# Single-cassette spin rinse dryer

**Who and why**
- Small clean-room lines that process 65 mm discs need to rinse and dry one cassette at a time, next to the wet bench.

**What it does**
- Spins one full cassette in a closed bowl, rinses it with deionised (DI) water and dries it with warm nitrogen.
- Cassette: 25 discs at 6.35 mm pitch, about 200 mm long, 0.6 kg. It is always run full.

**Targets**
- 150 machines a year.
- 250 discs an hour: 60 s rinse, 150 s dry.
- Rinse at about 500 rpm; drying speed up to 2,300 rpm.
- Rinse may end early, once the drained water reaches 15 MΩ·cm.
- Drying gas at 70 °C or more, using at most 200 l/min.
- Discs visible while spinning: clear view at least 150 mm across.
- Loading height 800 to 1,000 mm.
- At most 600 wide, 800 deep, 1,450 mm high, all fittings included; under 90 kg dry.

**Safety**
- Opens and closes by key, for gloved hands that hold a cassette. Closing force within the 75 N of ISO 14120.
- Cannot be opened while the rotor turns, nor by a power failure.
- Leaks inside run to the drain, not onto electrics.
- No process valve opens by itself if a house regulator fails and passes 5 bar.

**Site**
- Clean room; wiped daily; traces of dilute acid on the cassettes.
- DI water at 1.7 to 2.1 bar and nitrogen at 2.2 to 2.4 bar, each by 3/8 in flared tube. No compressed air.
- Drain: 3/4 in schedule 40 pipe. Mains: 230 V, 10 A, C14 inlet.

**Maker**
- A wet-process equipment firm with machining, sheet metal, plastics fabrication, welding, finishing and electronics assembly, and outside suppliers for castings, mouldings, extrusions, springs and seals.

The designer's answer:

**What the numbers demand**

1. **Design speed.** I take 2,600 rpm, 13% over the asked 2,300. That is 272 rad/s, and it sizes everything that turns.
2. **Unbalance.** The full cassette sits 6.5 mm below the axis. Left uncorrected, it pulls with 0.6 kg × 0.0065 m × 272² = 290 N, once per turn.
3. **Gas.** Only nitrogen is piped in, so it must also move the door and the valves, at 2.2 bar in the worst case.

**Which way the bowl faces**

4. **Axis nearly level, 10° nose up.** With an upright axis the discs lie flat and hold water. Bowl and drive are also 467 mm long; standing on a base at 704 mm, they put the mouth near 1,170 mm, over the loading limit. A level bowl does not drain rearward. At 10°, its 275 mm length falls 48 mm to the rear. At 20° the 775 mm face needs 130 mm more depth and the drive gives back only 20, which makes about 818 mm.
5. **Power box below, wet parts above.** This keeps the plan small and the mouth's centre at 898 mm. The box stands on a shelf in the stand, under a base that is the drip tray.

**A rotor that spins only with its load**

6. **Open cage.** Eight 9.53 mm rails join a back plate to a front ring, 224 mm across in a 280 mm bowl. A ninth, PFA-sleeved rod keeps the discs in their slots.
7. **Rail steel.** The outermost rail loads itself with 3.1 N/mm over 207 mm between the plates. With fixed ends that gives 3.1 × 207² / 12 = 11 N m, or 130 MPa. With the cassette I estimate 240 MPa. Annealed 316L yields near 200, so the rails are 17-4PH H1150, at 725. The plates are 316L. Bending peaks at the rails' welds in every run; their fatigue life must be worked out before release.
8. **Balanced loaded, in two planes.** Balancing it empty leaves the 290 N in every run. The price is that it must not spin empty, so a vibration switch on the motor plate is meant to stop the run.

**Drive and shaft seal**

9. **Direct drive.** A belt sheds dust in a clean machine. A frameless 1.4 N m motor sits on the rotor's own shaft, between 6205 and 6204 bearings. The inertia is about 0.03 kg m², so full speed takes about 0.03 × 272 / 1.4 = 6 s.
10. **Water stays out of the bearings.** A dry-running PTFE lip comes first, then a slinger and a weep hole ahead of the front bearing.
11. **Upright stop.** The cassette leaves only when the rotor is upright. The drive creeps to a wide slot in the encoder disc; a gas-driven roller then rises into a vee in a cam and holds it.

**A door that gets out of the way**

12. **Down into a pocket.** A hinged door 414 mm wide swings as far into the aisle. A door that rises drips over clean discs. This one drops 300 mm: its top edge ends 160 mm below the axis, clear of the 145.5 mm radius of the opening. Its drips fall into a pocket with a drain.
13. **Out first, then down.** The door's plug reaches 17.7 mm behind the face, so it steps out 20 mm before it drops. An inflatable seal bridges the 2.5 mm gap and can reach 5.5, more than the 5 to which the bowl's sway on its rubber mounts can open it.
14. **Force.** Two 16 mm cylinders pull it in on their rod side, and the door's own 3 kg, sinking along the 10° slope, add 5 N. At the supply's 2.4 bar that would make 2 × 151 mm² × 0.24 MPa + 5 = 77 N, 2 N too much. So a regulator locked at 2.2 bar feeds them: 2 × 151 × 0.22 + 5 = 71 N, and friction takes some off. Check valves hold the door's height if the gas fails.
15. **Heat.** The polypropylene door grows 414 × 0.00015 × 30 K = 1.9 mm. It is fast to the left arm and floats 2 mm in the right one. The 30 K is a guess and 32 K fills the gap, so the door's warming must be measured, and the gap widened if need be.
16. **Locked unless released.** A spring shoots a bolt into the neck of the left door stud; a solenoid draws it only after the encoder has been still. One lock contact lies in the drive's enable line. The rocker switch alone would be a poor cut-off in a fright, so a latching mushroom-head stop to ISO 13850 sits under it, beside the keys, and also opens the contactor's coil line. The rotor then runs down behind the locked door. Releasing the stop starts no run; that takes a key.

**Water, gas and leaks**

17. **Valves.** Four poppets in one PVDF block are sealed by PTFE diaphragms, so nothing slides in the media. At 5 bar, a diaphragm's 131 mm² lifts with 66 N and the seals drag with about 19. The spring gives at least 95 N.
18. **Heat for drying.** Eight nozzles on each side spray water or gas. A 400 W cartridge passes an estimated 250 W to the gas; at 170 l/min, or 3.3 g/s, that is a rise of 72 K. Blanket heaters warm the bowl to 60 °C, where their thermostats open. At 82 °C the steel would burn a reaching hand: for a touch of one second, the ISO 13732-1 burn threshold for bare metal begins at 65 °C. Drying is to be tested with this cooler bowl, and so is the heat of the steel near the nozzles, where the gas comes in hotter. If that passes 65 °C, the door must stay locked until it cools.
19. **Leak path.** Wells and gutters 11 mm deep in the base lead to a drain box behind the stand. A resistivity probe sits in that box, and the screen's lowest holes lie high enough to keep its cell under water. But the drain hose runs below the base, over the power box: it needs a trough that falls to the drain pipe below the box, since the box's water stands 7 mm above the hose's underside. They must meet in an open funnel behind the stand, lower than the trough, so that a blocked drain spills there and not over the power box; the room for both has to be worked out.

**Cabinet and stand**

20. **Polypropylene, 6.35 mm.** It resists the acid traces and weighs 5.7 kg/m²; 1.5 mm stainless weighs 12. The stand is slotted 40 × 40 aluminium profile, screwed end to face.

**Making 150 a year**

- Cabinet panels: routed or ripped from sheet, then hot-gas welded; those that come off are screwed on or held by magnets. No moulds. Grooves 1.5 mm deep locate the edges; inside corners suit the cutter.
- Bowl: rolled shell, turned mouth and back, milled trough, TIG welded and electropolished.
- Rotor: discs turned and milled, rails sawn from ground bar, all welded, then balanced with a loaded cassette.
- Shaft, motor housing and shield: turned, with bearing seats finished in one chucking or ground between centres.
- Frame, yoke and boxes: laser cut, the boxes folded. Blocks, lugs and manifolds: milled.
- Stand: sawn, tapped in the profile's own core, cross drilled for the key.
- Bought: motor and servo drive, bearings, cylinders, bushes, guard lock, seals, nozzles, heaters, pipe fittings, switches, solenoids, sockets.

**Order of assembly**

1. Screw up the stand; fit the shelf and the open power box.
2. Weld pocket, base and drain box as one tub; lower it on and cement the drain.
3. Fit valves, pilot manifold and sockets, then the lift cylinders, guide rods and carriage.
4. Build motor, bowl and frame as one unit; set it on four rubber mounts.
5. Fit the drain hose, then the rotor through the mouth. Connect wires and tubes; close the power box.
6. Lower the hood with its controller, then the face panel with its lock.
7. Fit door, fascia, remote keys and rear panel. Test leaks, speed, stopping, lock and closing force.

**Check against the brief**

| Target | Verdict |
|---|---|
| Width 600 | Met: 530, over the drain pipe's coupling |
| Depth 800 | Met: about 708, over the water inlet's elbow |
| Height 1,450 | Met: 1,284, over the remote keys |
| Loading height | Met: 898 |
| 90 kg | 72 kg estimated; to be weighed |
| 500 and 2,300 rpm | Drive and rotor sized for 2,600, but the rail welds' fatigue is still to be worked out; to be tested |
| 250 discs an hour | To be tested; 210 s of the 360 s is process |
| Clear view 150 | Met: 178 |
| 15 MΩ·cm | Probe fitted; to be tested |
| 70 °C gas, 200 l/min | To be tested |
| 75 N | Not yet shown: stepping in, 71 N less friction by point 14, and still under 75 N if the regulator keeps within 0.1 bar; lifting, about 42 N over the door's weight. To be tested |
| Shut while turning or without power | Lock is sprung shut; how a dead encoder is told from a still rotor is to be worked out; to be tested |
| Opens and closes by key | Remote keys work the door; to be tested |
| Leaks to drain | Not met below the drain hose; the rest to be tested |
| Site connections | Met: 3/8 in flare, 3/4 in schedule 40 pipe, C14; no compressed air. Working at the lowest pressures is to be tested |
| Clean room, acid traces, daily wiping | To be tested, particles included |
| 5 bar on a valve | Met: the spring's 95 N against 66 N of lift; it also closes against lift and drag, 85 N |
| 10 A | Met: 1,500 W / 230 V = 6.5 A; 6.8 A with every load at its rating |
| 150 a year | Not shown: the shop hours for each machine are to be worked out |
| Cost | Not costed |

**Weak spots, still open**

- An empty rotor shakes; only the vibration switch guards against it. It trips at 0.5 mm; whether a missing cassette shakes the motor plate that far must be worked out, and a finer switch fitted if not.
- The closing force has only 4 N in hand, and a regulator set little more than 0.1 bar too high uses them up. So the regulator's spread must be known before release, and its setting lowered if that is wider; the force is measured on every machine.
- After a power failure the door is released only by a long key from the rear, with the rear panel off. The buyer is still to be asked whether that will do; if not, the release must be brought outside.

The hose's trough and its open funnel are not yet in the model that follows; I won't release it without both.

design.py (build123d, millimetres) builds the pieces and their assembly, and ends with product, the parts list, where each made piece names the folder of its shop programs. Its other words: bodies: what moves as one, the first standing still; joins: how the copies of a body hold; joints: a tree, each at 0 in the pose drawn; stops: copies that meet at the end of a range; springs: their two ends; order: each copy with the way it comes from, and how far; show: about six seconds of the product at work; bends: pressed aside as the other moves; yearly: how many are made in a year; spec: the ratings, loads, sizes and flows of such a product; drives: what moves each axis; tools: tool points with their payload; harnesses: wires and cables with their ends, holds and runs, cut to length. Part 1 of 8:

FILE: design.py
import functools
import math

from build123d import *


# ---------------------------------------------------------------- sizes

# Stock
WALL = 6.35  # 1/4 in polypropylene
PANEL = 9.5  # 3/8 in polypropylene
SLAB = 12.7  # 1/2 in plate
THICK = 19  # 3/4 in polypropylene
SHEET = 1.9  # 14 gauge
PLATE = 4.76  # 3/16 in plate
HEAVY = 6.35  # 1/4 in plate
CLEAR = {3: 3.4, 4: 4.5, 5: 5.5, 6: 6.6, 8: 9}  # clearance holes
WASHER, WASHER_M4, CLINCH_D = (18, 6.4, 1.6), (9, 4.3, 0.8), 5.4  # large washer M6; plain washer M4; shank of a clinch nut M4
G18, G14, G38, PIPE = 9.73, 13.16, 16.66, 26.7  # pipe threads G1/8, G1/4, G3/8; 3/4 in pipe and its thread
PITCH = {2: 0.4, 3: 0.5, 4: 0.7, 5: 0.8, 6: 1, 8: 1.25, 12: 1.5, 20: 1.5, G18: 0.907, G14: 1.337, G38: 1.337, PIPE: 1.814}  # of tapped holes
TAP_DRILL = {2: 1.6, 3: 2.5, 4: 3.3, 5: 4.2, 6: 5, 8: 6.8, 12: 10.5, 20: 18.5, G18: 8.8, G14: 11.8, G38: 15.5, PIPE: 25}
ROUTED_R = 3.5  # inside corners of routed panels
DADO, DADO_R, REBATE = 1.5, 2.5, WALL + 0.1  # housings that locate the panels for hot-gas welding: depth, corners, width at an edge
DRILL_POINT, PIN_FIT = 118, 0.02  # dowel pins are pressed into holes reamed so much under

# The face and the bowl's axis. On the face x runs to the right, y up the slope and z out toward the operator.
TILT = 10
MOUTH_AT = (0, 125, 898)
FACE = Pos(*MOUTH_AT) * Rot(90 - TILT, 0, 0)
OUT = Vector(0, -math.cos(math.radians(TILT)), math.sin(math.radians(TILT)))
UP = Vector(0, OUT.Z, -OUT.Y)
X, Y, Z = Vector(1, 0, 0), Vector(0, 1, 0), Vector(0, 0, 1)

# Stand: 40 x 40 sections, slot 8
BAR, BAR_R, SLOT, LIP, SLOT_WIDE, SLOT_DEEP, CORE = 40, 4, 8.2, 4.5, 20, 12.25, 6.8
CORE_TAP, KEY_HOLE, CAP_T = 35, {"X": 7, "Y": 6.5}, 3
STAND_W, STAND_D = 450, 600
LEG_Z, LOW_Z, CROSS_Z, HIGH_Z = 45, 320, 560, 685  # legs' feet; tops of low, rear cross and upper rails
STEP_Y, POST_Y = 248, 280  # front of the upper rails, middle of the posts
RAIL_X = (STAND_W - BAR) / 2
REAR_LEG_Y = STAND_D - BAR / 2
ANGLE, ANGLE_T, ANGLE_HOLE = 26, 3, 16  # brackets at the posts' ends
GUSSET_W, GUSSET_TOE, GUSSET_HOLE = 36, 6, 22  # brackets under the upper cross rail's ends
CROSS_L = STAND_W - 2 * BAR
CROSS_RAILS = [(REAR_LEG_Y, LOW_Z - BAR / 2), (REAR_LEG_Y, CROSS_Z - BAR / 2), (STEP_Y + BAR / 2, LOW_Z - BAR / 2), (BAR / 2, LOW_Z - BAR / 2)]
FOOT_D, FOOT_H = 50, 75
SHELF_W, SHELF_D = CROSS_L - 2, 324
SHELF_Z = LOW_Z + PANEL
SHELF_SCREWS = [(x, STEP_Y + BAR / 2) for x in (-120, 120)]
STRUT, STRUT_T, STRUT_L, STRUT_TOP = 41, 2.5, 200, 400
STRUT_BOLTS = (20, STRUT_L - 20)
STAND_EARTH, HEAVY_WASHER = (RAIL_X, 365, LOW_Z), (17, 6.4, 3)

# Cabinet
WIDTH = 457
INNER = WIDTH - 2 * WALL
HOUSED = INNER + 2 * DADO  # panels that are let into both sides
FRONT_Y, TUB_REAR_Y, REAR_Y = -CAP_T, STEP_Y - CAP_T, STAND_D + WALL
BASE_Y, BASE_Z = TUB_REAR_Y - WALL, HIGH_Z + THICK
BASE_SCREWS = [(s * RAIL_X, y) for s in (-1, 1) for y in (288, 555)]
SUMP_Y, SUMP_W, SUMP_L, SUMP_DEEP = 338, 90, 125, 11  # the base is the drip tray: a well under the bowl's outlet and the shaft seal's weep hole
GUTTER_W, GUTTER_Y, GUTTER_LEFT, INLET_WELL = 20, 535, -115, (124, 194, 510, 585)  # gutters lead from it, and from a well under the inlets, to the drain box
GROMMET_Y, GROMMET_D, GROMMET_LIP, GROMMET_WEB = 342, 46, 2, 1.5  # seals the outlet in the well's floor
VENT_X, VENT_W, VENT_L, VENT_R = 74, 48, 40, 8  # slot from the cabinet into the drain box
DAM_Y, DAM_H = 56, 120  # keeps the door's drips in the front of the pocket
CLEAT = (40, 22, THICK)
HOOD_SCREWS = [(y, HIGH_Z + THICK / 2) for y in (32, 304)]
NOSE_Y, APRON_Z, NOSE_Z, LEDGE_SLOPE = -12.5, 699, 727, 25
DOOR_SLOT_W, DOOR_SLOT_Y = 438, 55
ROOF_V = 305
DECK_V, DECK_D = 191, 220
DECK_TOP = DECK_V + PANEL
JAMB_W, JAMB_V = 8.5, -118
HEADER_H, HEADER_D = 23, 22
FACE_W, FACE_TOP, FACE_BOTTOM, FACE_HOLE = 426, 184, -470, 291
SLIT_W, SLIT_TOP = 5, 66
FACE_SCREWS = [(132 * k, 177.5) for k in (-1.5, -0.5, 0.5, 1.5)]
BATTEN_W, BATTEN_U, BATTEN_VS = 32, 198, (76, 124)  # behind the face panel's sides, they take the pull on the door's lock
BATTEN_SCREWS = [(s * BATTEN_U, v) for s in (-1, 1) for v in BATTEN_VS]
CATCH_U, CATCH_PLAY, CATCH_ROOM, CATCH_GRIP, CATCH_LEAD, CATCH_WALL = 150, 0.5, 4, 8, 4, 12  # hooks on the dam hold the face panel's foot, and let it grow
FACE_LEAN = 3  # the face panel is lowered into them leaning out so far
DOOR_SENSOR_AT, DOOR_MAGNET_AT, DOOR_MAGNET_SINK = (42, 153), (54, 133), 1  # the switch behind the face feels the magnet only when the door is up and in
FASCIA_H = 97
OPENING_W, OPENING_H, OPENING_V = 235, 75, 248.5
FINGER_U, FINGER_W, FINGER_H = -170, 30, 12
HATCH_W, HATCH_H, HATCH_Z = 143, 158, 804
KEEPER, KEEPER_X, KEEPER_PITCH = (16, 24, 8), 81.5, 10
GUARD_W, GUARD_Z, GUARD_H = 184, 727, 166  # clear pane behind the hatch
TUBE_NOTCH = (147, 184, 729)  # from x, to x, top
CABLE_NOTCH, CABLE_SLIT = (-195, -153, 741), (-195, -186, 799)
REAR_SCREWS = [(0, BASE_Z + CLEAT[1] / 2)] + [(s * (INNER - CLEAT[0]) / 2, 1085) for s in (-1, 1)]  # upper pair

# Drain: 3/4 in schedule 40
PIPE_BORE, PIPE_THREAD_L, HUB_D, HUB_REACH, HUB_SEAT, COUPLING_L, COUPLING_STOP = 20.9, 18, 33, 42, 16, 57, 3
BOX_X, BOX_W, BOX_D, BOX_Z = -47, 165, 72, 570  # drain box
BOX_SEAT = BOX_Z + PANEL - DADO  # its walls stand in the floor's rebate
BOX_H, BOX_SIDE = HIGH_Z - BOX_SEAT, BOX_D - 2 * WALL + DADO
SIDE_PIPE_X, POCKET_DRAIN_Y, DRAIN_Z = -284, 24, 347
DOWN_X, DOWN_Y, BOX_DRAIN_Z = -148, 640, 600
SIDE_COUPLING_Y, DOWN_COUPLING_Z, TAIL_L = 376, 511, 90
POCKET_BOSS, BOX_BOSS = (42, 8), (32, 10)
BOSS_NECK, NIPPLE_IN = 32, 4  # the bosses pass through the walls, and the nipples reach so far in
MARKER_Y, MARKER_L = 114, 178
PROBE_X, PROBE_L, PROBE_CELL = 90, 48, 24
HOSE_D, HOSE_Z, HOSE_DROP, HOSE_STRAIGHT, HOSE_CLIP_W, HOSE_CLIP_AT = 39, 616, 59, 70, 9, 6
HOSE_ELBOW_R, HOSE_SWEEP_R = 32, 200  # the elbow is moulded, and only the sweep is bent
SPIGOT_L, SPIGOT_BORE, OVERFLOW_H = 30, 25, 35
SCREEN_X, SCREEN_H, SCREEN_HOLE, SCREEN_PITCH, SCREEN_HOLES = 30, 66, 5, 8, (6, 5)

BORE, MOUTH_D, MOUTH_L, MOUTH_FLANGE, BOWL_L = 280, 286, 20, 296, 275
BOWL_D = BORE + 2 * SHEET
SHELL_LAP, WELD_GAP = 2, 0.1  # the shell sits in the mouth and over the back
SHELL_FRONT, SHELL_REAR = SHELL_LAP - MOUTH_L, -BOWL_L - SHELL_LAP
PAD_W, PAD_L, PAD_T, PAD_R, PAD_W0, PAD_ANGLE = 32, 220, 12, 139, -148, 40
NOZZLE_YS = [26 * (k - 3.5) for k in range(8)]
PAD_SCREWS = [(x, 52 * k) for x in (-11.5, 11.5) for k in range(-2, 3)]
GASKET_T, GASKET_SQUEEZE, MANIFOLD_T, PLENUM_W, PLENUM_L, PLENUM_H = 1.5, 0.2, 22, 12, 192, 14
PURGE_Y, SWITCH_Y, FEED_BORE = 78, 26, 8
TROUGH_W, TROUGH_L, TROUGH_H, TROUGH_WALL, TROUGH_R, TROUGH_V = 50, 245, 16, 3, 8, -154
OUTLET_D, OUTLET_WALL, OUTLET_L, OUTLET_W = 31.75, 1.6, 48, -250
HOSE_V = TROUGH_V - 24
BLANKET_L, BLANKET_ARC, BLANKET_T, BLANKET_W0 = 197, 60, 1.5, -65
HEATER_D, HEATER_L, HEATER_FLAT, HEATER_NOSE, HEATER_INLET = 36, 125, 16, 11, 100
HEATER_RING, HEATER_RING_SEAT, HEATER_RELIEF, HEATER_FLOOR, HEATER_THREAD_L = (11, 2), 16.5, 3, 12, 12.5
CUTOUT_Z, THERMOSTAT_D, THERMOSTAT_H = 45, 17, 14
HELIX_WIRE, HELIX_R, HELIX_PITCH, HELIX_TURNS = 1.4, 7, 12.7, 8  # leads the gas round the cartridge

BACK_W = -BOWL_L - SLAB
DRIVE = FACE * Pos(0, 0, BACK_W)
NOSE_D, SHIELD_D, SHIELD_T, SHIELD_SPIGOT = 70, 140, 10, 14
SHIELD_RING, SHIELD_GROOVE, WEEP_D, WEEP_Z, HOUSING_SCREW_SINK = (78, 2), (2.8, 1.5), 5, -5.5, (9.5, 5.5)
SHIELD_BOLT_R, HOUSING_BOLT_R, TAIL_BOLT_R = 62, 48.5, 40
HOUSING_D, HOUSING_END, STATOR_Z, REAR_BEARING_Z, GLAND_Z, GLAND_SEAT = 108, -126, -75, -122, -38, (20, 1.5)
FRONT_BEARING, REAR_BEARING = (25, 33.6, 52, 15), (20, 28.6, 47, 14)  # 6205 and 6204: bore, inner ring, outside, width
FRONT_BEARING_Z, SEAL_Z, PRELOAD_T = -SHIELD_T - SHIELD_SPIGOT, 5.4, 1.2
K5, H7 = 0.007, 0.012  # middles of the bearing seats' fits
SHAFT_SEAL, SLINGER, SLINGER_Z = (25, 40, 7), (38, 24.4, 2), -5
SEAL_LAND, RELIEF, RELIEF_W, SHAFT_TAP, CENTRE_HOLE = 24.95, 0.6, 2, 20, (3, 4)
BEARING_LEAD, SEAL_LEAD = (0.2, 0.75), (0.5, -1.5)  # lead-ins on the shaft: depth and length
HUB_Z, HUB_T, HUB_PLATE_D, PILOT_D, PILOT_H, STUB_D = SLAB + 2, 12, 90, 36, 6, 20
DRIVE_KEY, CAM_KEY = (6, 14, 3.5), (5, 12, 3)  # DIN 6885 A: width, length, depth in the shaft
DRIVE_KEY_Z, CAM_KEY_Z = HUB_Z + 9, -150.5
TAIL_D, TAIL_THREAD, TAIL_RELIEF, TAIL_END = 16, (12, 1.75), (9.5, 3), -179
DISC_Z, DISC_D, DISC_T, DISC_SLOTS = -141.3, 84, 0.91, 30
DISC_TRACK_R, DISC_SLOT_L, DISC_SLOT_W, INDEX_SLOT_W = DISC_D / 2 - 4, 4.5, 4, 6
CAM_HUB_D, CAM_HUB_T, CAM_SEAT = 66, 8, 26
DISC_PIN, DISC_PIN_AT = (3, 8), (0, -20)
CAM_Z = DISC_Z - DISC_T - CAM_HUB_T
CAM_D, CAM_T = 88, 9.5
CAM_FLANK, CAM_ROOT_R = 25, 4  # the vee
NUT_SEAT = CAM_Z - CAM_T + 0.5  # the shoulder stays inside the cam hub
CAM_SCREW_R, CAM_SCREW_ANGLE, CAM_POCKET, CAM_HOLE = 27.5, -20, (19, 4), 5
PLATE_Z = HOUSING_END - HEAVY  # rear face of the motor plate
FORK_ANGLES, FORK_R, FORK_PITCH, FORK_SPACER = (20, 65), 62, 22, 15
FORK_UPRIGHT, FORK_POST, FORK_POSTS = (15, 9), (4.5, 10.8, 2), [(-4.5, -7), (4.5, -7)]  # each sensor's amplifier: two small boards on nylon posts
STOP_ANGLE, STOP_R, STOP_STROKE, STOP_SPARE = 251, 48, 7, 1  # the positioner; it has stroke to spare when its roller sits in the vee
STOP_W, STOP_L, STOP_T = 38, 60, 35  # its lower end takes a DIN 906 plug
STOP_AXIS = PLATE_Z - CAM_Z + CAM_T / 2  # its axis over the motor plate
STOP_STEM, STOP_BORE, STOP_THREAD, STOP_SEAT, STOP_PISTON, STOP_PORT, STOP_PLUG = 12, 18, 20, 19, 38, 46, 50
PLUNGER_RING, RING_GROOVE_W, RING_STRETCH, STOP_SPRING = (15, 1.5), 2, 0.4, (17, 1.2, 5, 44)  # the spring's outside, wire, active coils and free length: 23 N at home, 29 N in the vee
ROLLER_BEARING = (3, 5.2, 10, 4)  # 623
STOP_SCREWS, ROLLER_Z, ROLLER_GAP, STOP_GUIDE_Z = [(-13, 32), (13, 32)], 3, 4.4, 15
FORK_END, FORK_TAPER = -0.5, 3  # the cheeks stay 1 inside the roller on the flanks of the vee

# Rotor for one cassette of 65 mm discs; upright, its retaining rod is at +y
UPRIGHT = 126  # the turn that brings it upright
ROTOR = DRIVE * Pos(0, 0, HUB_Z + HUB_T) * Rot(0, 0, -UPRIGHT)
ROTOR_D, ROTOR_FLAT, ROTOR_T, ROTOR_RIM, ROTOR_L, ROTOR_BOLT_R = 224, 196, 7.94, 2.5, 223, 31
ROD_D, ROD_HOLE, SLEEVE_D, SLEEVE_BORE, SLEEVE_HOLE, RETAINER_Y = 9.53, 9.6, 12.7, 9.45, 13, 34
HALF_RAILS = [(28.5, -69.5, 70), (41, -53, 185), (61, 30.5, 195), (45, 54, 262)]  # x, y, the way its lead-in faces
RAILS = HALF_RAILS + [(-x, y, 180 - a) for x, y, a in HALF_RAILS]
HALF_WINDOW = [(26, -67.5, 0), (34, -70, 0), (41, -62, 0), (41, -48, 0), (77, -9, 16), (62, 28, 0), (59, 40, 0), (51, 50, 0), (42, 52, 0), (24, 64, 11), (9, 56, 11), (9, 26, 4)]  # x, y, radius
HALF_RELIEFS = [(37, -66, 6), (56, 45, 8.5)]  # for the cassette's feet and flanges
DIMPLES, DIMPLE_D, DIMPLE_POINT = [(0, 88), (-30, 83)], 13.5, 140  # drilled in balancing
LOAD_KG, LOAD_Y, CASSETTE_L = 0.6, -6.5, 200  # the full cassette: its discs ride so low to pass the ring's tongue
# The rotor is balanced in two planes with this load in it, and is never run empty.
BALANCE_D, BALANCE_R, BALANCE_PITCH = 18.5, 88, 16
BACK_POCKETS, RING_POCKETS = (5, 4.5), (2, 3.2)  # count and depth, in the rear faces, opposite the retaining rod
SLEEVE_GROOVE, SLEEVE_GROOVE_ZS = ROD_D - 0.8, (ROTOR_L - 9, ROTOR_L - 6)  # the sleeve shrinks into it
LOCK_WASHER = (10.8, 6.5, 2.2)

FRAME_W, FRAME_Y, FRAME_Z = 240, 248, BASE_Z + 8
FRAME_IN = FRAME_W - 2 * PLATE
FRAME_LOW_V, FRAME_HIGH_V = -90, -20
SADDLE_BOLTS = [(s * x, y) for s in (-1, 1) for x, y in ((100, -40), (60, -105))]
TAB = (34, 40)
SADDLE_TENON, BRACE_TENON = (-118, -96), (-104, -88)  # they locate the cross plates in the sides
BRACE_VS, BRACE_W, PLATE_W = (-109, -83), -408, FRAME_IN - 6  # the motor plate is clear of the frame
SADDLE_HOLE, TAIL_HOLE = SHIELD_D + 6, 30
FRAME_EARTH, MOTOR_EARTH = (-29, -330), (-95, -4)
SHAKE_AT, SHAKE_D, SHAKE_L, SHAKE_STUD, SHAKE_LEAD = (-98, -40), 20, 30, 6, 24  # vibration switch on the motor plate
TIE_HOLE, TIE_HOLE_PITCH = 5, 11  # a cable tie goes through a pair of these
FRAME_TIES, PLATE_TIES, BOWL_TIE = [(-29, -370, 90), (-29, -308, 90)], [(-92, 16, 110), (62, 57, 45)], (-75, 80, 135)  # place and turn
MOUNTS = [(s * (FRAME_W + TAB[0]) / 2, FRAME_Y + TAB[1] / 2) for s in (-1, 1)] + [(s * (FRAME_IN - TAB[0]) / 2, 470) for s in (-1, 1)]

# Door
DOOR_W, DOOR_TOP, DOOR_BOTTOM, DOOR_FRONT = 414, 140, -153, 17
DOOR_BACK = DOOR_FRONT - SLAB
WINDOW_D, WINDOW_BEVEL, PANE_D, DOOR_SCREW_R, DOOR_SCREW_SINK = 178, 6.35, 210, 127, 4
PLUG_D, PLUG_T, SEAL_ROOT, SEAL_W, SEAL_BACK = 275, 22, 263, 11, 3.5
SEAL_REACH, SEAL_CROWN = 5.5, 8  # the seal unfolds further than the bowl can sway from the plug
PANE_RING, PANE_GROOVE, DOOR_EDGE_R, DOOR_SCREW_HEAD = (194, 5), (6.5, 3.7), 1, 10
PANE_GROOVE_D = PANE_RING[0] + 2 * PANE_RING[1] - PANE_GROOVE[0]  # the ring lies against its outer wall
FEED_GROOVE_W = 2.92  # grips the tube in the door's back
SEAL_FEED_D, SEAL_FEED_BORE, SEAL_FEED_R, SEAL_FEED_U, SEAL_FEED_V, SEAL_FEED_END = 3, 2, 6, -113, -74, (-211.5, -98, -33)  # the tube that inflates the seal
STEP, LIFT = 20, 300
ARM_T, ARM_H, ARM_R, ARM_BACK, ARM_IN = 3.04, 120, 4, -39, 160
ARM_SCREW_VS, ARM_HOLE = (-45, 0, 45), 5.2
DOOR_FLOAT, SHOULDER = 2, (5, 6)  # the door is fast to the left arm, and grows into this gap on shoulder screws in the right one
DOOR_STUDS, STUD_D, STUD_NECK, STUD_THREAD, STUD_PLAY = [(s * 170, 84) for s in (-1, 1)], 12, 6, (6, 9.5), 1  # in the face panel they carry the shut door
STUD_NECK_ZS, STUD_SLOT, STUD_RELIEF, TOMMY_HOLE = (-19, -14), 17, (4.6, 2), 3
STUD_COLLAR, STUD_TIP, TOMMY_Z = 20, 2, -8  # the collars stop the door on the panel that carries the lock
STUD_INSERT = (7, 6, 10)  # heat-set in the door's back
LOCK_BODY, LOCK_FOOT, LOCK_SCREWS, LOCK_LEAD = (36, 100, 20), 18, [(-12, 20), (12, 46)], 70  # guard lock on the left stud
LOCK_BOLT, LOCK_BOLT_Z, LOCK_STROKE, LOCK_BEVEL = (14, 26, 3), -4.2, 7, 0.7
RELEASE_AT, RELEASE_HOLE = (DOOR_STUDS[0][0], DOOR_STUDS[0][1] + LOCK_BOLT[1]), 14  # a long key reaches the lock's release through the yoke
# Its carriage and cylinders
YOKE_W, YOKE_BACK, YOKE_GAP, YOKE_BAR, YOKE_BOTTOM = 438, -46, 304, 40, -202
STEP_U, PIN_U, PIN_D, PIN_L, BLOCK_V = 172, 174, 10, 58, 50
BLOCK_IN, BLOCK_H, BLOCK_D, BLOCK_SCREW_US = 155, 26, 30, (159.5, 189.5)
GUIDE_D, GUIDE_PLAY, GUIDE_CHAMFER, GUIDE_W, GUIDE_V = 16, 0.05, 0.8, YOKE_BACK - BLOCK_D / 2, -557
GUIDE_SPACER, GUIDE_SLOT = (12, 6.4, 10), (16, 12.3)  # the right rod floats in the deck, which grows more than the yoke when warm
GUIDE_SEATS = [(-RAIL_X, DECK_TOP), (RAIL_X, DECK_V + GUIDE_SPACER[2])]
LIFT_W, PIVOT_V, SHOE_V = -95, -539, -532
LUG_V, LUG_IN, LUG_D, LUG_SCREW_US = 146, 170, 60, (176, 188)
SHOE_W, SHOE_YS, SHOE_SCREW_YS, SHOE_GRIP, SHOE_SINK, SHOE_FORK = 22, (65, 162), (73, 152), 14, 11, 17
CLEVIS_L, CLEVIS_HEAD, CLEVIS_HOLE, CLEVIS_END, CLIP_WIRE = 26, (10, 2), 1.6, 3.2, 1.2  # clevis pin ISO 2341 B, and its spring clip
STEP_BODY, STEP_L, STEP_HOLES, STEP_PORT = 29, 60, 18, 6  # compact cylinder 16 x 25, ISO 21287
STEP_SPARE, STEP_ORIFICE = 5, 0.3  # stroke left when the door is shut; fixed orifices in the elbows set the speed
STEP_REED, STEP_REED_Z = (4, 5, 22), -17  # each cylinder's switch closes in the last 1.5 of the way out
LIFT_ORIFICE, UPPER_OUTLET = 0.5, 24  # fixed orifices in the lift's fittings set its speed; their second outlets carry the pilot tube

# Valve block
VALVES = Pos(160, 505, BASE_Z)
VALVE_BLOCK, WATER_GALLERY = (74, 180, 44), 38
GALLERY_X, GALLERY_Z, SEAT_Z, SEAT_D, VALVE_LIFT = 18, 12, 24, 6, 1.5
STATIONS = [(-GALLERY_X, -30), (GALLERY_X, -70), (GALLERY_X, -110), (GALLERY_X, -150)]
VALVE_NAMES = ["rinse valve", "dry valve", "manifold purge valve", "idle purge valve"]
OUTLETS = [(-math.copysign(20, x), y) for x, y in STATIONS]
THROAT_D, CROSS_BORE, CROSS_BORE_Z, SEAT_PLUG_L, SEAT_PLUG_TAP = 12, 6.8, SEAT_Z + 4, 7, 8.5
DIAPHRAGM_D, DIAPHRAGM_FREE, DIAPHRAGM_HUB, DIAPHRAGM_T, DIAPHRAGM_Z, DIAPHRAGM_ROOM = 29, 18, 7, 0.5, 41, 3
POPPET_TOP = DIAPHRAGM_Z - VALVE_LIFT / 2
RIM_RING, RIM_GROOVE, RIM_PLAY = (25, 2), (23.5, 1.5), 0.1  # an O-ring on the dry side presses the diaphragm's rim on the block: its groove's root and height
STEM_D, PISTON_D, BONNET, BONNET_T, BONNET_HOLES = 9, 32, 38, 15, 29
LEAK_ROOM_Z, CHAMBER_Z, PISTON_Z, BONNET_Z = 48, 56, 57, 68
STEM_RING, STEM_RING_Z, PISTON_RING = (6, 1.5), 51.5, (29, 1.5)
VALVE_SPRING_Z, VALVE_SPRING_L, VALVE_SPRING = 64, 16, (16, 1.8, 4, 28)  # outside, wire, active coils, free length: its 95 N shut the valve against 5.5 bar under the diaphragm
PILOT_BORE, PILOT_RISER, PILOT_PORT, LEAK_VENT = 3, (12, 0), (BONNET / 2, 0, 52), (-BONNET / 2, 0, 46.5)
PILOT_SUPPLY, PILOT_TAP = (VALVE_BLOCK[0] / 2, -130, GALLERY_Z), 9.5
REGULATOR_BODY, REGULATOR_Y, REGULATOR_FOOT, REGULATOR_SCREWS = (42, 44, 20), -34, 2, [(-15, 21), (15, 21)]  # on the block's side, for the pilot gas
REGULATOR_KNOB, GAUGE, GAUGE_Z = (18, 12), (19, 10), 33
VALVE_BLOCK_SCREWS = [(4, -7), (-25, -172)]
FILTER_D, FILTER_L, FILTER_SEAT, CHECK_L = 34, 90, 76, 18
AIR_TUBE, ELBOW_AXIS, ELBOW_REACH = 4, 12, 18.5
TUBE_D, TUBE_BORE = 9.53, 6.35  # 3/8 in PFA tube
FITTING_SEAT, FITTING_L, UNION_SEAT, UNION_L = 16, 30, 10, 25
INLET_R, INLET_DROOP, INLET_JOG, INLET_JOG_YS = 40, 25, 12, (26, 58)
INLET_RUNS = [(INLET_JOG, 100, 40), (0, 20, 16)]  # water and nitrogen: set-over, run and drooping end; staggered, so that a spanner gets at each nut

# Pilot manifold. From the front: door down, up, in and out, door seal, positioner, the four process valves, and the supply.
ISLAND = Pos(-188, 372, BASE_Z)
ISLAND_XS, ISLAND_L, ISLAND_H, ISLAND_PITCH, SOLENOID_PITCH = (-33, 11), 138, 30, 128, 10.5
ISLAND_YS = [SOLENOID_PITCH * k for k in range(-5, 6)]
ISLAND_ROWS, PUSH_IN_L = (7, 17), 14
ISLAND_PORTS = [(ISLAND_XS[1], y, ISLAND_ROWS[0]) for y in ISLAND_YS[:-1]] + [(ISLAND_XS[1], y, ISLAND_ROWS[1]) for y in ISLAND_YS[-1:] + ISLAND_YS[:4]]  # upper row: supply, right-hand cylinders
SOLENOID, COIL_H, SOLENOID_X, SOLENOID_PORT, SOLENOID_SCREW = (20, 10, 10), 24, -19, 3, 7.5
ISLAND_GALLERY, GALLERY_PLUG, GALLERY_TAP, SEAL_SWITCH_AT = (-24.5, 14), (12, 8), 11, (2.5, ISLAND_YS[4], ISLAND_H)
GALLERY_ENDS = [((ISLAND_GALLERY[0], s * ISLAND_L / 2, ISLAND_GALLERY[1]), s * Y) for s in (-1, 1)]

# Controller and remote control
CHASSIS_W, CHASSIS_H, CHASSIS_D, CHASSIS_FRONT = 388, 96.5, 190, -WALL - 1
CONTROLLER = FACE * Pos(0, DECK_TOP, CHASSIS_FRONT)
CHASSIS_SCREWS = [(x, z) for x in (-160, 160) for z in (-50, -170)]
FOIL, KEYPAD_X, KEYPAD_W, KEYPAD_Y, LENS_Y, LENS_H = 0.8, -19, 202, 8, 60, 32
KEYS, KEY_Y, KEY_H = [(-24, 18), (11, 37), (55, 35)], 40, 20
ROCKER_AT, ROCKER_CUT = (98, 55), (13, 19.8)  # cut-out of a 21 x 15 snap-in rocker switch in a coated panel of 2 to 3
HALT_AT, HALT_DEEP, HALT_TABS = (99.7, 27.5), 22, (-5, 5)  # emergency stop under the rocker switch, in a hole for M16
CHASSIS_EARTH, TAIL_SLOT_Y = (140, -60), 20
FINGER_ROOM = (40, 27, 4)  # behind the fascia's notch
MAGNET, MAGNET_FIT, MAGNETS = (8, 5), 0.2, [(s * 160, 45) for s in (-1, 1)]
BOARD_T, BOARD_EDGE, DISPLAY_PROP_X = 1.6, 4, 54
DISPLAY_BOARD, DISPLAY_Y, DIGITS_Y, LOGIC_BOARD, LOGIC_Z, STANDOFF = (198, 42), 71, 2, (200, 130), -110, 12
REMOTE_W, REMOTE_H, REMOTE_D, REMOTE_FOOT = 164, 86, 70, 3
REMOTE_AT = (-87.5, -10)
REMOTE = FACE * Pos(REMOTE_AT[0], ROOF_V + REMOTE_FOOT + REMOTE_H / 2, REMOTE_AT[1])
REMOTE_WINDOW, REMOTE_BOARD, REMOTE_GLAND, REMOTE_SKIN = (93, 33), (124, 54), (-30, -27), 1
INSERT = (4, 3, 4)  # heat-set, for the board's screws
ANGLE_GLAND = (24, 13)  # reach and height of its outlet
REMOTE_SCREWS, REMOTE_FEET = [[(s * x, z) for s in (-1, 1)] for x, z in ((45, -26), (67, -56))]  # the front pair go into the roof
SIDE_TIE, TIE_MOUNT_T, TIE_MOUNT_H, TIE_TAP, TIE_SCREW_PITCH = (402, 800, 0), 2.2, 5.5, 7, 19

# The boards' sockets from J1 on: family, place, turn, and the nets of their pins
PILOTS = ["DOWN", "UP", "IN", "OUT", "SEAL", "STOP", "RINSE", "DRY", "PURGE", "IDLE"]
PANEL_KEYS, REMOTE_KEYS = [f"KEY{k}" for k in range(1, 6)], [f"REMOTE{k}" for k in range(1, 6)]
CONTROL_NETS = ["+24V", "GND", "GAS_HEAT", "BOWL_HEAT", "ENABLE", "READY", "SPEED", "GND"]
PROBE_NETS, REMOTE_NETS, DISPLAY_NETS = ["CELL_A", "CELL_B", "NTC", "GND"], ["+24VF", *REMOTE_KEYS, "GND"], ["+5V", "GND", "DATA", "LOAD", "CLOCK"]
SENSOR_NETS, LOCK_NETS = ["+24VF", "DOOR_IN", "GND"], ["+24VF", "UNLOCK", "PERMIT", "ENABLE", "+24VF", "LOCKED"]  # the lock's coil and its two contacts
STEP_NETS, SHAKE_NETS = ["+24VF", "LEFT_OUT", "LEFT_OUT", "DOOR_OUT"], ["+24VF", "STEADY", "GND"]
PILOT_NETS = [net for line in PILOTS + ["SEALED"] for net in ("DOOR_OUT" if line == "DOWN" else "+24VF", line)]  # the door can be lowered only through both step cylinders' switches
PLUG_ROW, PLUG_COLUMN = 50, -88
LOGIC_PLUGS = {
    "control": ("XH", (-40, PLUG_ROW), 0, CONTROL_NETS),
    "probe": ("XH", (-14, PLUG_ROW), 0, PROBE_NETS),
    "remote": ("XH", (PLUG_COLUMN, 25), 90, REMOTE_NETS),
    "pilots": ("PHD", (-72, PLUG_ROW), 0, PILOT_NETS),
    "pressure": ("PH", (60, PLUG_ROW), 0, ["+24VF", "SUPPLY_OK"]),
    "forks": ("XH", (PLUG_COLUMN, -5), 90, ["+5V", "FORK1", "GND", "+5V", "FORK2", "GND", *SHAKE_NETS]),
    "left reeds": ("PH", (PLUG_COLUMN, -32), 90, ["+24VF", "LEFT_UP", "+24VF", "LEFT_DOWN", *STEP_NETS]),
    "thermocouple": ("XH", (40, PLUG_ROW), 0, ["TC_PLUS", "TC_MINUS"]),
    "door": ("XH", (18, PLUG_ROW), 0, SENSOR_NETS + LOCK_NETS),
    "display": ("PH", (-55, -PLUG_ROW), 0, DISPLAY_NETS),
    "keypad": ("FFC", (KEYPAD_X, -58), 0, [*PANEL_KEYS, "GND"]),
    "right reeds": ("PH", (78, PLUG_ROW), 0, ["LEFT_UP", "DOOR_UP", "LEFT_DOWN", "DOOR_DOWN"]),  # in series with the left ones, so that a door that hangs askew is neither up nor down
}
DISPLAY_PLUGS = {"logic": ("PH SMD", (-36, -13), 0, DISPLAY_NETS)}
REMOTE_PLUGS = {"cable": ("PH SMD", (-30, -12), 0, REMOTE_NETS), "keypad": ("FFC", (20, -18), 0, [*PANEL_KEYS, "COMMON"])}

# Power box on the shelf
POWER = Pos(-63, 380, SHELF_Z)
POWER_W, POWER_D, POWER_H, POWER_FLANGE = 238, 175, 192, 14
TRAY_D, TRAY_H = POWER_D - 2 * SHEET - 1, POWER_H - 2 * SHEET
COVER_SCREWS = [(x, s * (POWER_D / 2 + 8)) for x in (-93, 93) for s in (-1, 1)]
LIP_Y, LIP_SCREWS = POWER_D / 2 + POWER_FLANGE + 2.5, [(x, -POWER_D / 2 - 8) for x in (-70, 70)]  # the cover is screwed from above to the front's upper flange
EAVE, EAVE_GAP, EAVE_L = 12, 0.5, POWER_D - 16  # the top is turned down over the tray's walls
TRAY_EARTHS, COVER_EARTH, FRONT_EARTH = [(62, 30), (-20, 24)], (77, 53), (80, 25)  # one stud inside the right wall and one outside; one inside the rear and one inside the front
SERVO_AT, SUPPLY_AT, SIDE_VENT = (-60, 102), (22, 130), (36, 124)  # y and z on the left wall
RELAYS = [(-46, -8), (-46, 46)]
FAN_AT, FAN_Z, VENT_AT = (-88, SERVO_AT[0]), 8, -84  # the fan blows up through the drive's heat sink
DIN_AT, DIN_L, DIN_PITCH = (45, 22), 116, 100
BREAKER, CONTACTOR = (18, 82, 75, 50, 2), (45, 58, 60, 42, 4)  # width, length, height, shoulder, poles
BREAKER_AT, BREAKER_NOTCH = (47, 19, 170), (43, 160.5)  # it is reset and tested from outside, through a notch under the right eave: width and sill
CRADLE_W, CRADLE_ZS, CRADLE_SCREWS = 72, (151.5, 186), [(BREAKER_AT[1] + s * 29, 173) for s in (-1, 1)]
BREAKER_RAIL, BREAKER_RAIL_Z = (26, 11), 173  # length and pitch of its holes
TERMINAL, EARTH_BLOCK = (13.5, 48, 47, 40, 3), (18, 48, 47, 40, 4)  # all the clamps of a block are common, and each takes one wire
CLAMP_DROP, CLAMP_DEEP = 12, 3  # the wires' mouths, under the shoulder
POWER_SOCKETS, MAINS_AT = [(y, 140) for y in (55, 22, -11)], (-55, 60)
SOCKET_HOLE, SOCKET_H, SOCKET_PINS = 16.2, 14, (17, 7, 4, 4, 4, 17, 9, 7)  # control, heaters, motor; in the cabinet probe, motor, control, remote, heaters
CABLE_D, COIL_AT = 7, (80, 556)
# In the cabinet
BULKHEAD = Pos(-181, 502, BASE_Z)
BULKHEAD_SIZE, BULKHEAD_ROOF = (78, 80, 44), 30
BULKHEAD_SOCKETS, PROBE_SOCKET, PROBE_HOLE = [(21, 16), (-7, 16), (-7, 42), (21, 42)], (-29, 29), 12.2
BULKHEAD_SCREWS, BULKHEAD_EARTH = [(-20, -37), (33, -37)], (7, 64)
YOKE_TIES = [(-110, -186, 0), (-45, -175, 90), (95, -175, 90), (-166, -135, 0), (166, -135, 0)]
BRIDGE, BRIDGE_GAP = (20, 8), (9, 4)  # welded to the panels for cable ties: length and height
POCKET_BRIDGES = {"rim": (226, 660, 90)}  # place on the panel, and the turn of the wires
BACK_BRIDGES = {"left wall": (-178, 630, 90), "loop": (-110, 610, 90), "left span": (-70, 660, 0), "right span": (70, 660, 0), "right wall": (178, 630, 90)}
BASE_BRIDGES = {"front": (-178, 264, 90), "left": (-132, 521, 90), "rear": (-85, 574, 0), "vent": (32, 574, 0), "right": (114, 574, 0)}
HOOD_BRIDGES = {"sill": (256, 780, 90), "middle": (325, 822, 0), "low": (400, 860, 90), "high": (400, 985, 90), "back": (505, 810, 0)}
HEATER_BRIDGES = {"heater": (520, 950, 0)}
DECK_BRIDGES = {"left deck": (-208, 200, 90), "right deck": (208, 200, 90), "rear deck": (118, 209, 90)}
SENSOR_BRIDGES = {"front": (-25, 36, 0), "near": (45, 105, 90), "far": (25, 205, 90)}  # under the deck
EARTH_STUD, STUD_RIBS, EARTH_NUT, LUG_ROOM = 15, 4.2, (4, 7, 3.2), 0.8

LOW, HIGH, CORNER = (Align.CENTER, Align.CENTER, Align.MIN), (Align.CENTER, Align.CENTER, Align.MAX), (Align.MIN,) * 3
EDGE = (Align.CENTER, Align.MIN, Align.MIN)
SIDEWAYS = Plane.YZ.location  # a plate drawn in y and z, its thickness along +x
STANDING = Plane.XZ.location  # a plate drawn in x and z, its thickness along -y


# ---------------------------------------------------------------- features

def on_face(u, v, w):
    return (FACE * Pos(u, v, w)).position


def side_view(v, w):
    return on_face(0, v, w).Y, on_face(0, v, w).Z


def level_at(v, y):
    """The height, at depth y, of the plane that stands square to the face at v."""
    return MOUTH_AT[2] + (v - (y - MOUTH_AT[1]) * UP.Y) / UP.Z


def ledge_at(y, under=0):
    """The height of the ledge's top, or of a plane so far under it, at depth y."""
    slope = math.radians(LEDGE_SLOPE)
    return NOSE_Z + (y - NOSE_Y) * math.tan(slope) - under / math.cos(slope)


def ledge_end(under=0):
    """Where the ledge meets the face."""
    y = MOUTH_AT[1] + (ledge_at(MOUTH_AT[1], under) - MOUTH_AT[2]) / (UP.Z / UP.Y - math.tan(math.radians(LEDGE_SLOPE)))
    return y, ledge_at(y, under)


def aim(at, way, x=None):
    return Plane(origin=at, x_dir=x, z_dir=way).location


def polar(r, angle):
    return r * math.cos(math.radians(angle)), r * math.sin(math.radians(angle))


def circle_of(r, count, start=0):
    return [polar(r, start + 360 * k / count) for k in range(count)]


def corners(wide, high, x=0, y=0):
    return [(x + i * wide / 2, y + j * high / 2) for i in (-1, 1) for j in (-1, 1)]


def board_holes(size):
    return corners(size[0] - 2 * BOARD_EDGE, size[1] - 2 * BOARD_EDGE)


def tie_holes(ties, pitch=TIE_SCREW_PITCH):
    return [(x + dx, y + dy) for x, y, a in ties for dx, dy in circle_of(pitch / 2, 2, a)]


def at_z(z, points):
    return [(x, y, z) for x, y in points]


def drill(d, depth, mouths, way=-Z):
    with Locations(*[aim(p, way) for p in mouths]):
        Cylinder(d / 2, depth, align=LOW, mode=Mode.SUBTRACT)


def blind(d, depth, mouths, way=-Z):
    """Holes that end in the drill's point."""
    hole = outline([(0, 0), (d / 2, 0), (d / 2, depth), (0, depth + d / 2 / math.tan(math.radians(DRILL_POINT / 2)))], Plane.XZ)
    with Locations(*[aim(p, way) for p in mouths]):
        add(Solid.revolve(hole.face(), 360, Axis.Z), mode=Mode.SUBTRACT)


def tap(d, depth, mouths, way=-Z):
    """Blind threads, drilled two pitches deeper."""
    blind(TAP_DRILL[d], depth + 2 * PITCH[d], mouths, way)
    drill(d, depth, mouths, way)


def lead_in(d, wide, mouths, way=-Z, angle=45):
    """Chamfers the mouths of bores, at that angle to the axis."""
    with Locations(*[aim(p, way) for p in mouths]):
        Cone(d / 2 + wide, d / 2, wide / math.tan(math.radians(angle)), align=LOW, mode=Mode.SUBTRACT)


def boss(d, high, feet, way=Z):
    with Locations(*[aim(p, way) for p in feet]):
        Cylinder(d / 2, high, align=LOW)


def countersink(size, depth, mouths, way=-Z):
    """Clearance holes for ISO 10642 heads."""
    drill(CLEAR[size], depth, mouths, way)
    with Locations(*[aim(p, way) for p in mouths]):
        Cone(1.12 * size, size / 2, 0.62 * size, align=LOW, mode=Mode.SUBTRACT)


def block(x0, x1, y0, y1, z0, z1, mode=Mode.ADD):
    with Locations((x0, y0, z0)):
        Box(x1 - x0, y1 - y0, z1 - z0, align=CORNER, mode=mode)


def outline(points, plane=Plane.XY):
    """A closed outline; a third number rounds that corner."""
    flat = [p[:2] for p in points]
    clockwise = sum(a[0] * b[1] - b[0] * a[1] for a, b in zip(flat, flat[1:] + flat[:1])) < 0
    with BuildSketch(plane) as sketch:
        Polygon(*(flat[::-1] if clockwise else flat), align=None)
        for p in points:
            if len(p) > 2 and p[2]:
                fillet(sketch.vertices().sort_by_distance((p[0], p[1], 0))[0], p[2])
    return sketch.sketch


def turn(*points, mode=Mode.ADD):
    """Revolves an outline of radii and heights about z."""
    revolve(outline(list(points), Plane.XZ), Axis.Z, mode=mode)


def steps(start, *lands):
    """The outline of a solid stepped round: each land is its diameter and the height where it ends."""
    points = [(0, start)]
    for d, end in lands:
        points += [(d / 2, points[-1][1]), (d / 2, end)]
    return points + [(0, points[-1][1])]


def groove(inner, outer, z0, z1):
    """A square groove about z, between two diameters."""
    turn((inner / 2, z0), (outer / 2, z0), (outer / 2, z1), (inner / 2, z1), mode=Mode.SUBTRACT)


def taper_end(d, z, wide, long):
    """A lead-in on the round that ends at z; long is negative if the round lies below."""
    turn((d / 2 - wide, z), (d / 2 + 1, z), (d / 2 + 1, z + long), (d / 2, z + long), mode=Mode.SUBTRACT)


def rounded(wide, high, r, places, z0, z1, mode=Mode.SUBTRACT, plane=Plane.XY):
    """Windows, pockets or pads with round corners; with no radius, slots with round ends."""
    with BuildSketch(plane.offset(z0)) as sketch:
        with Locations(*places):
            if r:
                RectangleRounded(wide, high, r)
            else:
                SlotOverall(max(wide, high), min(wide, high), rotation=90 * (high > wide))
    extrude(sketch.sketch, amount=z1 - z0, mode=mode)


def housing(x0, x1, y0, y1, face, plane=Plane.XY):
    """A shallow groove or rebate in the face at that height, for the edge of another panel. Its round ends run on past that edge."""
    more_x, more_y = (DADO_R, WELD_GAP) if x1 - x0 > y1 - y0 else (WELD_GAP, DADO_R)
    rounded(x1 - x0 + 2 * more_x, y1 - y0 + 2 * more_y, DADO_R, [((x0 + x1) / 2, (y0 + y1) / 2)], face - DADO, face + DADO, plane=plane)


def hexagon(flats, z0, z1, mode=Mode.ADD, plane=Plane.XY):
    with BuildSketch(plane.offset(z0)) as sketch:
        RegularPolygon(flats / 2, 6, major_radius=False)
    extrude(sketch.sketch, amount=z1 - z0, mode=mode)


@functools.cache
def tube(outside, inside, length):
    with BuildPart() as part:
        Cylinder(outside / 2, length, align=LOW)
        Cylinder(inside / 2, length, align=LOW, mode=Mode.SUBTRACT)
    return part.part


def plain_plate(wide, high, thick, align=EDGE):
    with BuildPart() as part:
        Box(wide, high, thick, align=align)
    return part.part


# ---------------------------------------------------------------- stand

def stand_section(length, tapped=(), keys_x=(), keys_y=()):
    """Along z. Tapped ends take M8; the cross holes let a key reach the screw heads that lie in its slots."""
    half = BAR / 2
    flank = [(SLOT / 2, half + 1), (SLOT / 2, half - LIP), (SLOT_WIDE / 2, half - LIP), (SLOT_WIDE / 2, SLOT_WIDE / 2 + 2), (half - SLOT_DEEP - 2, half - SLOT_DEEP)]
    with BuildPart() as part:
        with BuildSketch():
            RectangleRounded(BAR, BAR, BAR_R)
            with PolarLocations(0, 4):
                Polygon(*flank[::-1], *[(-x, y) for x, y in flank], align=None, mode=Mode.SUBTRACT)
            with GridLocations(29.5, 29.5, 2, 2):
                Rectangle(5.5, 5.5, mode=Mode.SUBTRACT)
            Circle(CORE / 2, mode=Mode.SUBTRACT)
        extrude(amount=length)
        for end in tapped:
            drill(8, CORE_TAP, [(0, 0, end * length)], -Z if end else Z)
        for z in keys_x:
            drill(KEY_HOLE["X"], BAR, [(-half, 0, z)], X)
        for z in keys_y:
            drill(KEY_HOLE["Y"], BAR, [(0, -half, z)], Y)
    return part.part


@functools.cache
def make_rear_leg():
    return stand_section(HIGH_Z - BAR - LEG_Z, (0, 1), [z - LEG_Z for y, z in CROSS_RAILS[:2]], [LOW_Z - BAR / 2 - LEG_Z])


@functools.cache
def make_front_leg():
    return stand_section(LOW_Z - BAR - LEG_Z, (0, 1))


@functools.cache
def make_post():
    return stand_section(HIGH_Z - BAR - LOW_Z, (0, 1))


@functools.cache
def make_low_rail():
    return stand_section(STAND_D - BAR, (1,), [y for y, z in CROSS_RAILS[2:]], [BAR / 2, POST_Y])


@functools.cache
def make_upper_rail():
    return stand_section(STAND_D - STEP_Y, (), (), [y - STEP_Y for y in (POST_Y, REAR_LEG_Y)])


@functools.cache
def make_cross_rail():
    return stand_section(CROSS_L, (0, 1))


def relay_holes():
    return [(x + s * SOLID_STATE_RELAY_PITCH / 2, y) for x, y in RELAYS for s in (-1, 1)]


def din_holes():
    return [(DIN_AT[0], DIN_AT[1] + s * DIN_PITCH / 2) for s in (-1, 1)]


def make_shelf():
    with BuildPart() as part:
        Box(SHELF_W, SHELF_D, PANEL, align=EDGE)
        drill(CLEAR[6], PANEL, [(x, y - STEP_Y, PANEL) for x, y in SHELF_SCREWS])
        drill(4, PANEL, [(POWER.position.X + x, POWER.position.Y + y - STEP_Y, PANEL) for x, y in COVER_SCREWS + relay_holes() + din_holes()])
    return part.part


# ---------------------------------------------------------------- pocket, base and drain box

def make_pocket_floor():
    """Drawn over the stand's front edge."""
    with BuildPart() as part:
        block(-HOUSED / 2, HOUSED / 2, FRONT_Y + WALL - DADO, BASE_Y + DADO, 0, PANEL)
        housing(-HOUSED / 2, HOUSED / 2, DAM_Y, DAM_Y + WALL, PANEL)
        drill(CLEAR[6], PANEL, [(s * RAIL_X, y, PANEL) for s in (-1, 1) for y in SHOE_SCREW_YS])
    return part.part


def pocket_side(inner):
    """With housings for the floor, front, back and dam in the face at that height."""
    with BuildPart() as part:
        block(FRONT_Y, TUB_REAR_Y, LOW_Z, HIGH_Z, 0, WALL)
        housing(FRONT_Y, TUB_REAR_Y, LOW_Z, SHELF_Z, inner)
        for y, top in ((FRONT_Y, HIGH_Z), (BASE_Y, HIGH_Z), (DAM_Y, SHELF_Z + DAM_H)):
            housing(y, y + WALL, LOW_Z, top, inner)
    return part.part


def make_pocket_right_side():
    return pocket_side(0)


def make_pocket_left_side():
    with BuildPart() as part:
        add(pocket_side(WALL))
        drill(BOSS_NECK + 2 * WELD_GAP, WALL, [(POCKET_DRAIN_Y, DRAIN_Z, WALL)])
    return part.part


def pocket_wall(top, inner):
    with BuildPart() as part:
        Box(HOUSED, top - LOW_Z, WALL, align=EDGE)
        housing(-HOUSED / 2, HOUSED / 2, 0, PANEL, inner)
    return part.part


def make_pocket_front():
    return pocket_wall(APRON_Z, 0)


def make_pocket_back():
    return pocket_wall(HIGH_Z, WALL)

def make_pocket_dam():
    return plain_plate(HOUSED, DAM_H + DADO, WALL)


@functools.cache
def make_panel_catch():
    """Drawn in the side view, round the face panel's foot."""
    floor, tip, front = FACE_BOTTOM - CATCH_ROOM, FACE_BOTTOM + CATCH_GRIP + CATCH_LEAD, CATCH_PLAY + CATCH_WALL
    hook = [(floor, CATCH_PLAY, 1.5), (tip - CATCH_LEAD, CATCH_PLAY, 0), (tip, CATCH_LEAD, 0), (tip, front, 2), (floor - CATCH_WALL, front, 6)]
    root = [(DAM_Y, level_at(v, DAM_Y)) for v in (floor - CATCH_WALL, floor)]
    with BuildPart() as part:
        extrude(outline([(*side_view(v, w), r) for v, w, r in hook] + root), amount=PANEL / 2, both=True)
    return part.part


@functools.cache
def make_cleat():
    with BuildPart() as part:
        Box(*CLEAT, align=HIGH)
        drill(5, THICK, [(0, 0, 0)])
    return part.part


@functools.cache
def make_wire_bridge():
    with BuildPart() as part:
        Box(*BRIDGE, WALL, align=(Align.CENTER, Align.MIN, Align.CENTER))
        rounded(BRIDGE_GAP[0], 2 * BRIDGE_GAP[1], 2, [(0, 0)], -WALL / 2, WALL / 2)
    return part.part


def gutter():
    """The wells and the gutters between them, as far as the slot."""
    x, y0, y1, g = SUMP_W / 2, SUMP_Y - SUMP_L / 2, SUMP_Y + SUMP_L / 2, GUTTER_W / 2
    (left, right, front, rear), far, slot = INLET_WELL, GUTTER_Y + GUTTER_W, REAR_Y - VENT_L + GUTTER_W
    return outline([(*p, 7) for p in ((-x, y0), (x, y0), (x, y1), (g, y1), (g, GUTTER_Y), (left, GUTTER_Y), (left, front), (right, front), (right, rear), (left, rear), (left, far),
                                      (VENT_X + g, far), (VENT_X + g, slot), (VENT_X - g, slot), (VENT_X - g, far), (GUTTER_LEFT, far), (GUTTER_LEFT, GUTTER_Y), (-g, GUTTER_Y), (-g, y1), (-x, y1))])


def make_base():
    """Drawn over the stand's front edge."""
    with BuildPart() as part:
        block(-INNER / 2, INNER / 2, BASE_Y, REAR_Y, 0, THICK)
        extrude(Pos(0, 0, THICK) * gutter(), amount=-SUMP_DEEP, mode=Mode.SUBTRACT)
        drill(GROMMET_D, THICK, [(0, GROMMET_Y, THICK)])
        rounded(VENT_W, 2 * VENT_L, VENT_R, [(VENT_X, REAR_Y)], 0, THICK)
        drill(CLEAR[6], THICK, at_z(THICK, BASE_SCREWS))
        drill(8, THICK, at_z(THICK, MOUNTS))
        for s in (-1, 1):
            tap(5, 16, [(s * INNER / 2, HOOD_SCREWS[1][0], THICK / 2)], -s * X)
        for size, unit, holes in ((5, VALVES, VALVE_BLOCK_SCREWS), (4, BULKHEAD, BULKHEAD_SCREWS), (4, ISLAND, [(0, -ISLAND_PITCH / 2), (0, ISLAND_PITCH / 2)])):
            drill(size, THICK, [(unit.position.X + x, unit.position.Y + y, THICK) for x, y in holes])
    return part.part


def make_gutter_spout():
    """Welded under the base's slot, it leads leaks into the drain box"""
    reach = VENT_L - WALL
    with BuildPart() as part:
        block(-VENT_W / 2 - WALL, VENT_W / 2 + WALL, -VENT_L, 0, -OVERFLOW_H - WALL, 0)
        rounded(VENT_W, 2 * reach, VENT_R, [(0, 0)], -OVERFLOW_H, 0)
    return part.part


def make_drain_box_floor():
    with BuildPart() as part:
        Box(BOX_W, BOX_D, PANEL - DADO, align=CORNER)
        block(REBATE, BOX_W - REBATE, REBATE, BOX_D - REBATE, 0, PANEL)
        drill(PIPE, PANEL, [(PROBE_X - BOX_X, DOWN_Y - STAND_D, PANEL)])  # 3/4 in pipe thread for the probe
    return part.part


def drain_box_wall(inner, *xs):
    """With housings for the panels that begin at those x."""
    with BuildPart() as part:
        Box(BOX_W, BOX_H, WALL, align=CORNER)
        housing(SCREEN_X - BOX_X, SCREEN_X - BOX_X + WALL, 0, DADO + SCREEN_H, inner)
        for x in xs:
            housing(x, x + WALL, 0, BOX_H, inner)
    return part.part


def make_drain_box_back():
    return drain_box_wall(WALL, 0, BOX_W - WALL)


def make_drain_box_front():
    with BuildPart() as part:
        add(drain_box_wall(0))
        rounded(VENT_W, 2 * OVERFLOW_H, 8, [(VENT_X - BOX_X, BOX_H)], 0, WALL)  # for the gutter; a blocked drain spills over the box's rim, outside the stand
        drill(OUTLET_D + WELD_GAP, WALL, [(VENT_X - BOX_X, HOSE_Z - BOX_SEAT, WALL)])
    return part.part


def make_drain_box_spigot():
    """Welded into the front, for the bowl's hose."""
    with BuildPart() as part:
        add(tube(OUTLET_D, SPIGOT_BORE, WALL + SPIGOT_L))
        taper_end(OUTLET_D, WALL + SPIGOT_L, 1, -3)
    return part.part


def make_drain_screen():
    """Keeps broken wafers out of the pipe; its lowest holes keep the probe's cell under water."""
    with BuildPart() as part:
        Box(BOX_SIDE + DADO, SCREEN_H, WALL, align=EDGE)
        with Locations((0, PROBE_CELL + SCREEN_HOLE / 2, WALL)), GridLocations(SCREEN_PITCH, SCREEN_PITCH, *SCREEN_HOLES, align=EDGE[:2]):
            Hole(SCREEN_HOLE / 2)
    return part.part


def make_drain_box_side():
    return plain_plate(BOX_SIDE, BOX_H, WALL, CORNER)


def make_drain_box_outlet_side():
    with BuildPart() as part:
        extrude(outline([(0, 0), (BOX_SIDE, 0), (BOX_SIDE, BOX_H), (25, BOX_H, 6), (6, BOX_H + THICK), (0, BOX_H + THICK)]), amount=WALL)  # its ear is welded to the base
        drill(BOSS_NECK + 2 * WELD_GAP, WALL, [(DOWN_Y - REAR_Y, BOX_DRAIN_Z - BOX_SEAT, WALL)])
    return part.part
